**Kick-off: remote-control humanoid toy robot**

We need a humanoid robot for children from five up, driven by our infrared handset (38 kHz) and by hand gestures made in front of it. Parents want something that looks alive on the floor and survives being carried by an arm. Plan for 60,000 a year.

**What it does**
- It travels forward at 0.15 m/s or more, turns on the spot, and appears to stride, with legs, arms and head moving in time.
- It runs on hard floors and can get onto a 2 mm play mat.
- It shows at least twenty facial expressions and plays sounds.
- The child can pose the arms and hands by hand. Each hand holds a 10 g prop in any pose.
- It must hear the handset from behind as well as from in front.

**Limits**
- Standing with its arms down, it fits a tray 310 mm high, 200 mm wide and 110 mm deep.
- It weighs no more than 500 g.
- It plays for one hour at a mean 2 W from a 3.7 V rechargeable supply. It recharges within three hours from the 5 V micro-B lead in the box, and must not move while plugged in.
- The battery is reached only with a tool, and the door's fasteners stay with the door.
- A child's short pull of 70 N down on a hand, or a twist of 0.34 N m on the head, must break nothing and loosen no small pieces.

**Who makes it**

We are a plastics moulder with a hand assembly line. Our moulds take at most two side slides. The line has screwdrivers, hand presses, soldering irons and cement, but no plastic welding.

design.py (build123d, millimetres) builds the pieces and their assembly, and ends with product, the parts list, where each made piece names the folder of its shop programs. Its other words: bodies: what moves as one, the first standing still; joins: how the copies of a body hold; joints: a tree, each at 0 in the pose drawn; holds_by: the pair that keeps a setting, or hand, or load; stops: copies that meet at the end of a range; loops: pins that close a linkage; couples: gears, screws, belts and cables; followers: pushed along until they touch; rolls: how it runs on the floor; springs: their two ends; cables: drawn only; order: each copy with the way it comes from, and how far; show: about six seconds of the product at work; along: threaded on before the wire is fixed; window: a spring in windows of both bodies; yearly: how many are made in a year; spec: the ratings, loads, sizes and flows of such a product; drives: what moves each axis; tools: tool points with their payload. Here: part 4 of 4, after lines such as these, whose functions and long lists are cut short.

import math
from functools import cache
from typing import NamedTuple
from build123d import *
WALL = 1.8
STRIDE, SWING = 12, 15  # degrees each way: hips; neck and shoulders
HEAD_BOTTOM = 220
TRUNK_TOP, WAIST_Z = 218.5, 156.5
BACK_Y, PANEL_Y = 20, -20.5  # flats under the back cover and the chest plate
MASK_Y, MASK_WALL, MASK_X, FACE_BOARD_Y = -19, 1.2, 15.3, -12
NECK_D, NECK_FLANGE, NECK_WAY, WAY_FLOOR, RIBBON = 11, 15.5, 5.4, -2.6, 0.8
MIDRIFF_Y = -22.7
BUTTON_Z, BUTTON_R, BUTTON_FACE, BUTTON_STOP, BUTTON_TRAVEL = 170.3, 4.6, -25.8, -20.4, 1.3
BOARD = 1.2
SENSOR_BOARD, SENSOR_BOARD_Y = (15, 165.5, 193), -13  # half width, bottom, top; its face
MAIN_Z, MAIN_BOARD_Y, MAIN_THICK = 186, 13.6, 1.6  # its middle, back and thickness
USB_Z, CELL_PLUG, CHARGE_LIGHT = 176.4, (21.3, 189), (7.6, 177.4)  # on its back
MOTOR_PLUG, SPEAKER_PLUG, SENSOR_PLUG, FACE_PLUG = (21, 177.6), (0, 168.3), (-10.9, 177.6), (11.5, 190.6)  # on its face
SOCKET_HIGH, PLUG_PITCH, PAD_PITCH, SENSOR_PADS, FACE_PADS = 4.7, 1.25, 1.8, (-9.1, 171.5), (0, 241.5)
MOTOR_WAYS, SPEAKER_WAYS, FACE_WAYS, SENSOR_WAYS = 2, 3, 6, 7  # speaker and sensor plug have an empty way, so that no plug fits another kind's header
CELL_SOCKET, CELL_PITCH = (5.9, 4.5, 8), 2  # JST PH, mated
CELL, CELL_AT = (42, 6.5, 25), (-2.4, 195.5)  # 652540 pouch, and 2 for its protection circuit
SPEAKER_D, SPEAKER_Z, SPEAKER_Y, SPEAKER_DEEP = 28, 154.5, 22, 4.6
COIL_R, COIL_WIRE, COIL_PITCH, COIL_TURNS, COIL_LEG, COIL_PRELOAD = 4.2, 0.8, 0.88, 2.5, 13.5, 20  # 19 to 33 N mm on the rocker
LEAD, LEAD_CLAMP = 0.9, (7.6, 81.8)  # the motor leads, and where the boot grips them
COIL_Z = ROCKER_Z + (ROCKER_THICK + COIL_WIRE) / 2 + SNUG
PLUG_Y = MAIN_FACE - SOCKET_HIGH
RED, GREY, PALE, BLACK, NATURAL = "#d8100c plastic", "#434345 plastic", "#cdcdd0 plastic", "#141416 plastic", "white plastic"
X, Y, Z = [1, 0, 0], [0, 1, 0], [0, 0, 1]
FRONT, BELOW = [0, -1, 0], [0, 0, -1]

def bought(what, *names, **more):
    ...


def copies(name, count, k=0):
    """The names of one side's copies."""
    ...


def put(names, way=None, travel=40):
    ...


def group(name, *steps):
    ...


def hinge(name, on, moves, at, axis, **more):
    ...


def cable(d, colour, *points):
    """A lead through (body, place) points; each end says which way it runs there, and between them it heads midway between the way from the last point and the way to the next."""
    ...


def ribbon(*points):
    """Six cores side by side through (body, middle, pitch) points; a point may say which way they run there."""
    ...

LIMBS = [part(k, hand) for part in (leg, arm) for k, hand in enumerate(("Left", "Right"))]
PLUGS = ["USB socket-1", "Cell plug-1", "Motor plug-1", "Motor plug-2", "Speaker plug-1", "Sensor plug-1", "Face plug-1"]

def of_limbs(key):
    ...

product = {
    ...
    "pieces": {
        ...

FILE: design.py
        **bought(f"keyed 1.25 mm header and plug, {MOTOR_WAYS} ways, 1 A", "Motor plug", finish=NATURAL, grams=0.1),
        **bought(f"keyed 1.25 mm header and plug, {SPEAKER_WAYS} ways, 1 A", "Speaker plug", finish=NATURAL, grams=0.1),
        **bought(f"keyed 1.25 mm header and plug, {SENSOR_WAYS} ways, 1 A", "Sensor plug", finish=NATURAL, grams=0.2),
        **bought(f"keyed 1.25 mm header and plug, {FACE_WAYS} ways, 1 A", "Face plug", finish=NATURAL, grams=0.2),
    },
    "bodies": {"trunk": ["Trunk back-1"], "button": ["Power button-1"], "plunger": ["Switch plunger-1"],
               "head": ["Rocker shaft-1", "Crossbar-1", "Push-on washer-1", "Hip rocker-1", "Centring spring-1", "Head front-1", "Head back-1", "Face window-1", "Face mask-1", "Light guide-1", "Face board-1",
                        "Rear lens-1", *copies("Face screw", 2), *copies("Head screw", 2)],
               **{name: members for limb in LIMBS for name, members in limb["bodies"].items()}},
    "joins": [["Collar tab-1", "Chest plate-1", "glue"], ["Belt plate-1", "Trunk front-1", "glue"], ["Cell pad-1", "Back cover-1", "glue"], ["Speaker-1", "Trunk back-1", "glue"],
              ["Crossbar-1", "Rocker shaft-1", "press"], ["Push-on washer-1", "Rocker shaft-1", "clamp"], ["Hip rocker-1", "Rocker shaft-1", "press"], ["Power switch-1", "Sensor board-1", "solder"],
              ["Hip axle-1", "Hip frame-1", "press"], ["Link rod-1", "Hip frame-1", "press"], ["Rear lens-1", "Head back-1", "glue"],
              *([lens, "Sensor housing-1", "glue"] for lens in copies("Sensor lens", 3)), *([plug, "Main board-1", "solder"] for plug in PLUGS), *of_limbs("joins")],
    "joints": [hinge("neck", "trunk", "head", (0, 0, TRUNK_TOP - WALL / 2), Z, range=[-SWING, SWING]), *of_limbs("joints"),
               # the switch's spring brings the button back and holds it on its stop
               {"name": "button", "type": "slide", "on": "trunk", "moves": "button", "at": [0, MIDRIFF_Y, BUTTON_Z], "axis": Y, "range": [0, BUTTON_TRAVEL], "holds_by": "hand"},
               {"name": "plunger", "type": "slide", "on": "trunk", "moves": "plunger", "at": [0, SENSOR_BOARD_Y - 3, BUTTON_Z], "axis": Y, "range": [0, BUTTON_TRAVEL]}],
    "followers": [{"joint": "plunger", "between": ["Switch plunger-1", "Power button-1"], "toward": -1}],
    "stops": [{"joint": "button", "at": 0, "between": ["Power button-1", "Chest plate-1"]}, {"joint": "button", "at": BUTTON_TRAVEL, "between": ["Power button-1", "Switch plunger-1"]},
              {"joint": "plunger", "at": BUTTON_TRAVEL, "between": ["Switch plunger-1", "Power switch-1"]}, *of_limbs("stops")],
    "loops": of_limbs("loops"),
    # balls in forks, with their ratios at mid stroke
    "couples": [{"follows": "neck", "drive": "left hip", "ratio": -SWING / STRIDE, "between": ["Hip rocker-1", "Hip pivot-1"]},
                {"follows": "right hip", "drive": "neck", "ratio": STRIDE / SWING, "between": ["Hip pivot-2", "Hip rocker-1"]}, *of_limbs("couples")],
    # both legs lie on the trunk and on the rocker, and the two change over at mid stroke
    "springs": [{"copy": "Centring spring-1", "from": ["trunk", [COIL_R, -COIL_LEG, COIL_Z]], "to": ["head", [-COIL_R, -COIL_LEG, COIL_Z + COIL_TURNS * COIL_PITCH]], "window": True}],
    "drives": of_limbs("drives"),
    "tools": of_limbs("tools"),
    "rolls": {"along": FRONT, "wheels": [[f"{s} {end} wheel", f"Tyre-{2 * k + i + 1}"] for k, s in enumerate(("left", "right")) for i, end in enumerate(("front", "rear"))]},

    # Rails: VBUS, 5 V 0.3 A from the USB socket to the charger; PACK, 3.7 V from the cell, by its two leads, a 2 A plug and a resettable fuse;
    # VBAT, 2 A at most, through a MOSFET that the power switch latches on and VBUS holds off, so that it charges with no load; 3.3 V 0.1 A from the main board's regulator.
    # Each motor: a DRV8837 (1.8 A at any voltage of the cell; stalled, it draws 0.8), a shunt that the controller reads and a 0.35 A resettable fuse, by two 28 AWG leads through hip and knee.
    # Speaker: a MOSFET and a series resistor, by two leads. Emitters, echo receiver and power switch: the sensor ribbon. Face and rear receiver: the ribbon through the neck.
    # Stride: a reflex sensor on the main board reads the crossbar's flag; after a move the controller drives the boots against each other to the flag's edge.
    # Each plug passes every opening on its way, and each ribbon has a loop that lets it be plugged in with the trunk open. The order leaves the leads out
    "cables": [
        *of_limbs("cables"),
        *(cable(LEAD, colour, ("trunk", (CELL_AT[0] + CELL[0] / 2, BACK_Y + CELL[1] / 2 - way, CELL_AT[1] + 9.5), X), ("trunk", (CELL_PLUG[0] + 0.8, BACK_Y + CELL[1] / 2 + 0.4 - way, CELL_AT[1] + 6), BELOW),
                ("trunk", (CELL_PLUG[0], BACK_Y + 5.7 - way * 0.6, CELL_PLUG[1] + way + 4.1 - way * 0.6), BELOW), ("trunk", (CELL_PLUG[0], MAIN_BOARD_Y + CELL_SOCKET[2], CELL_PLUG[1] + way * CELL_PITCH / 2), FRONT))
          for way, colour in ((1, "black"), (-1, "red"))),  # plus is the plug's lower way, pin 1
        *(cable(0.8, colour, ("trunk", (off + 3, SPEAKER_Y - 2.1, SPEAKER_Z + 9.5), (0, -1, -0.1)), ("trunk", (SPEAKER_PLUG[0] + off, PLUG_Y, SPEAKER_PLUG[1] - 6.4), FRONT), ("trunk", (SPEAKER_PLUG[0] + off, PLUG_Y - 3.2, SPEAKER_PLUG[1] - 3.2), Z),
                ("trunk", (SPEAKER_PLUG[0] + off, PLUG_Y, SPEAKER_PLUG[1]), Y)) for off, colour in ((PLUG_PITCH, "yellow"), (-PLUG_PITCH, "white"))),
        *ribbon(("trunk", (SENSOR_PLUG[0] - PLUG_PITCH / 2, PLUG_Y, SENSOR_PLUG[1]), PLUG_PITCH, FRONT), ("trunk", (-10, 3.2, SENSOR_PLUG[1] - 4.2), 1, BELOW), ("trunk", (-9, 3.2, 163.2), 0.9, BELOW),
                ("trunk", (-9, 0, 160), 0.9, FRONT), ("trunk", (-9, -3.2, 163.2), 0.9, Z), ("trunk", (-9.5, -2.4, 178), 0.9, Z), ("trunk", (-9.5, -5.5, 181.1), 0.9, FRONT),
                ("trunk", (-9.5, -8.6, 178), 1.1, BELOW), ("trunk", (SENSOR_PADS[0], -8.6, 174.7), 1.45, BELOW), ("trunk", (SENSOR_PADS[0], SENSOR_BOARD_Y + BOARD, SENSOR_PADS[1]), PAD_PITCH, FRONT)),
        *ribbon(("trunk", (FACE_PLUG[0], PLUG_Y, FACE_PLUG[1]), PLUG_PITCH, FRONT), ("trunk", (9.5, -5.5, 189.4), 0.9, FRONT), ("trunk", (9.2, -8.6, 192.5), 0.9, Z),
                ("trunk", (8.9, -5.5, 195.6), 0.9, Y), ("trunk", (5.5, 4, 195.8), 0.9), ("trunk", (1.5, 7.6, 202), 0.9), ("trunk", (0, 6.8, TRUNK_TOP - 7.5), 0.85), ("head", (0, 1.4, TRUNK_TOP - 2.5), 0.85),
                *(("head", (0, WAY_FLOOR + RIBBON / 2, HEAD_BOTTOM + up), 0.85, Z) for up in (1, 3.6)), ("head", (0, -1, FACE_PADS[1] - 5), 1),
                ("head", (FACE_PADS[0], FACE_BOARD_Y + BOARD, FACE_PADS[1]), PAD_PITCH, FRONT)),
    ],
    "order": [
        *of_limbs("order"),
        group("main board", put("Main board-1"), put(PLUGS[:2], Y), put(PLUGS[2:], FRONT)),
        group("sensor board", put("Sensor board-1"), put(["Power switch-1", "Switch plunger-1"], FRONT)),
        group("sensor housing", put("Sensor housing-1"), put(copies("Sensor lens", 3), Y)),
        group("chest", put("Chest plate-1"), put("Collar tab-1", FRONT), put("Power button-1", Y), put("@sensor housing", Y), put("Trunk front-1", Y, 50), put(copies("Plate screw", 2), Y),
              put(["Left rib trim-1", "Right rib trim-1"], FRONT), put("Belt plate-1", FRONT), put("@sensor board", Y), put(copies("Sensor screw", 2), Y)),
        group("hip rocker", put("Hip rocker-1"), put("Centring spring-1", Z)),
        group("rocker", put("Rocker shaft-1"), put("Crossbar-1", BELOW), put("Push-on washer-1", BELOW), put("@hip rocker", BELOW)),
        group("head back", put("Head back-1"), put("Rear lens-1", FRONT)),
        group("head", put("Head front-1"), put("Face window-1", Y), put("Face mask-1", Y), put("Light guide-1", Y), put("Face board-1", Y), put(copies("Face screw", 2), Y),
              put("@rocker", Y), put("@head back", Y, 50), put(copies("Head screw", 2), Y)),
        group("legs", put("Hip frame-1"), put("Hip axle-1", X, 60), put("Link rod-1", X, 60), put("@left leg", X), put("@right leg", [-1, 0, 0])),
        group("cover", put("Back cover-1"), put("Cell pad-1", FRONT)),
        # the trunk lies on its back; the arms rest in its half bearings, and the head's balls and forks drop over the pivots and cranks
        put("Trunk back-1"), put("Speaker-1", FRONT), put("@main board", FRONT), put(copies("Board screw", 4), FRONT), put("@legs", FRONT, 70), put(copies("Frame screw", 2), FRONT),
        put("@left arm", FRONT, 50), put("@right arm", FRONT, 50), {"put": ["@head"], "path": [[0, 0, 5.2], [0, -70, 0]]},
        put("@chest", FRONT, 70), put(copies("Trunk screw", 5), Y), put("Cell-1", Y), put("@cover", Y), put(copies("Cover screw", 2), Y),
    ],
    "show": [{"move": {"button": BUTTON_TRAVEL}, "seconds": 0.2}, {"move": {"button": 0}, "light": True, "seconds": 0.2},
             {"move": {"left hip": -STRIDE, "roll": 25}, "seconds": 0.5}, {"move": {"left hip": STRIDE, "roll": 70}, "seconds": 0.7}, {"move": {"left hip": -STRIDE, "roll": 115}, "seconds": 0.7},
             {"move": {"left hip": 0, "roll": 140}, "seconds": 0.5},
             {"move": {"left raise": 70, "left elbow": 70, "left wrist": 60, "left fingers": 50, "left thumb": 20, "right spread": 40, "right elbow": 45}, "seconds": 1.2},
             {"move": {"roll": 0, "right raise": 60, "right wrist": -60, "right fingers": 50, "left spread": 30}, "seconds": 1.2},
             {"move": {f"{s} {name}": 0 for s in ("left", "right") for name in ("raise", "spread", "elbow", "wrist", "fingers", "thumb")}, "seconds": 1}],
    "spec": {"size": [174, 95, 275], "grams": 393, "volts": 3.7, "watts": 2, "run_hours": 1,
             "loads": [{"on": "Palm-1", "newtons": 70, "way": BELOW}, {"joint": "neck", "newton_metres": 0.34}]},  # a child's short pull and twist
}
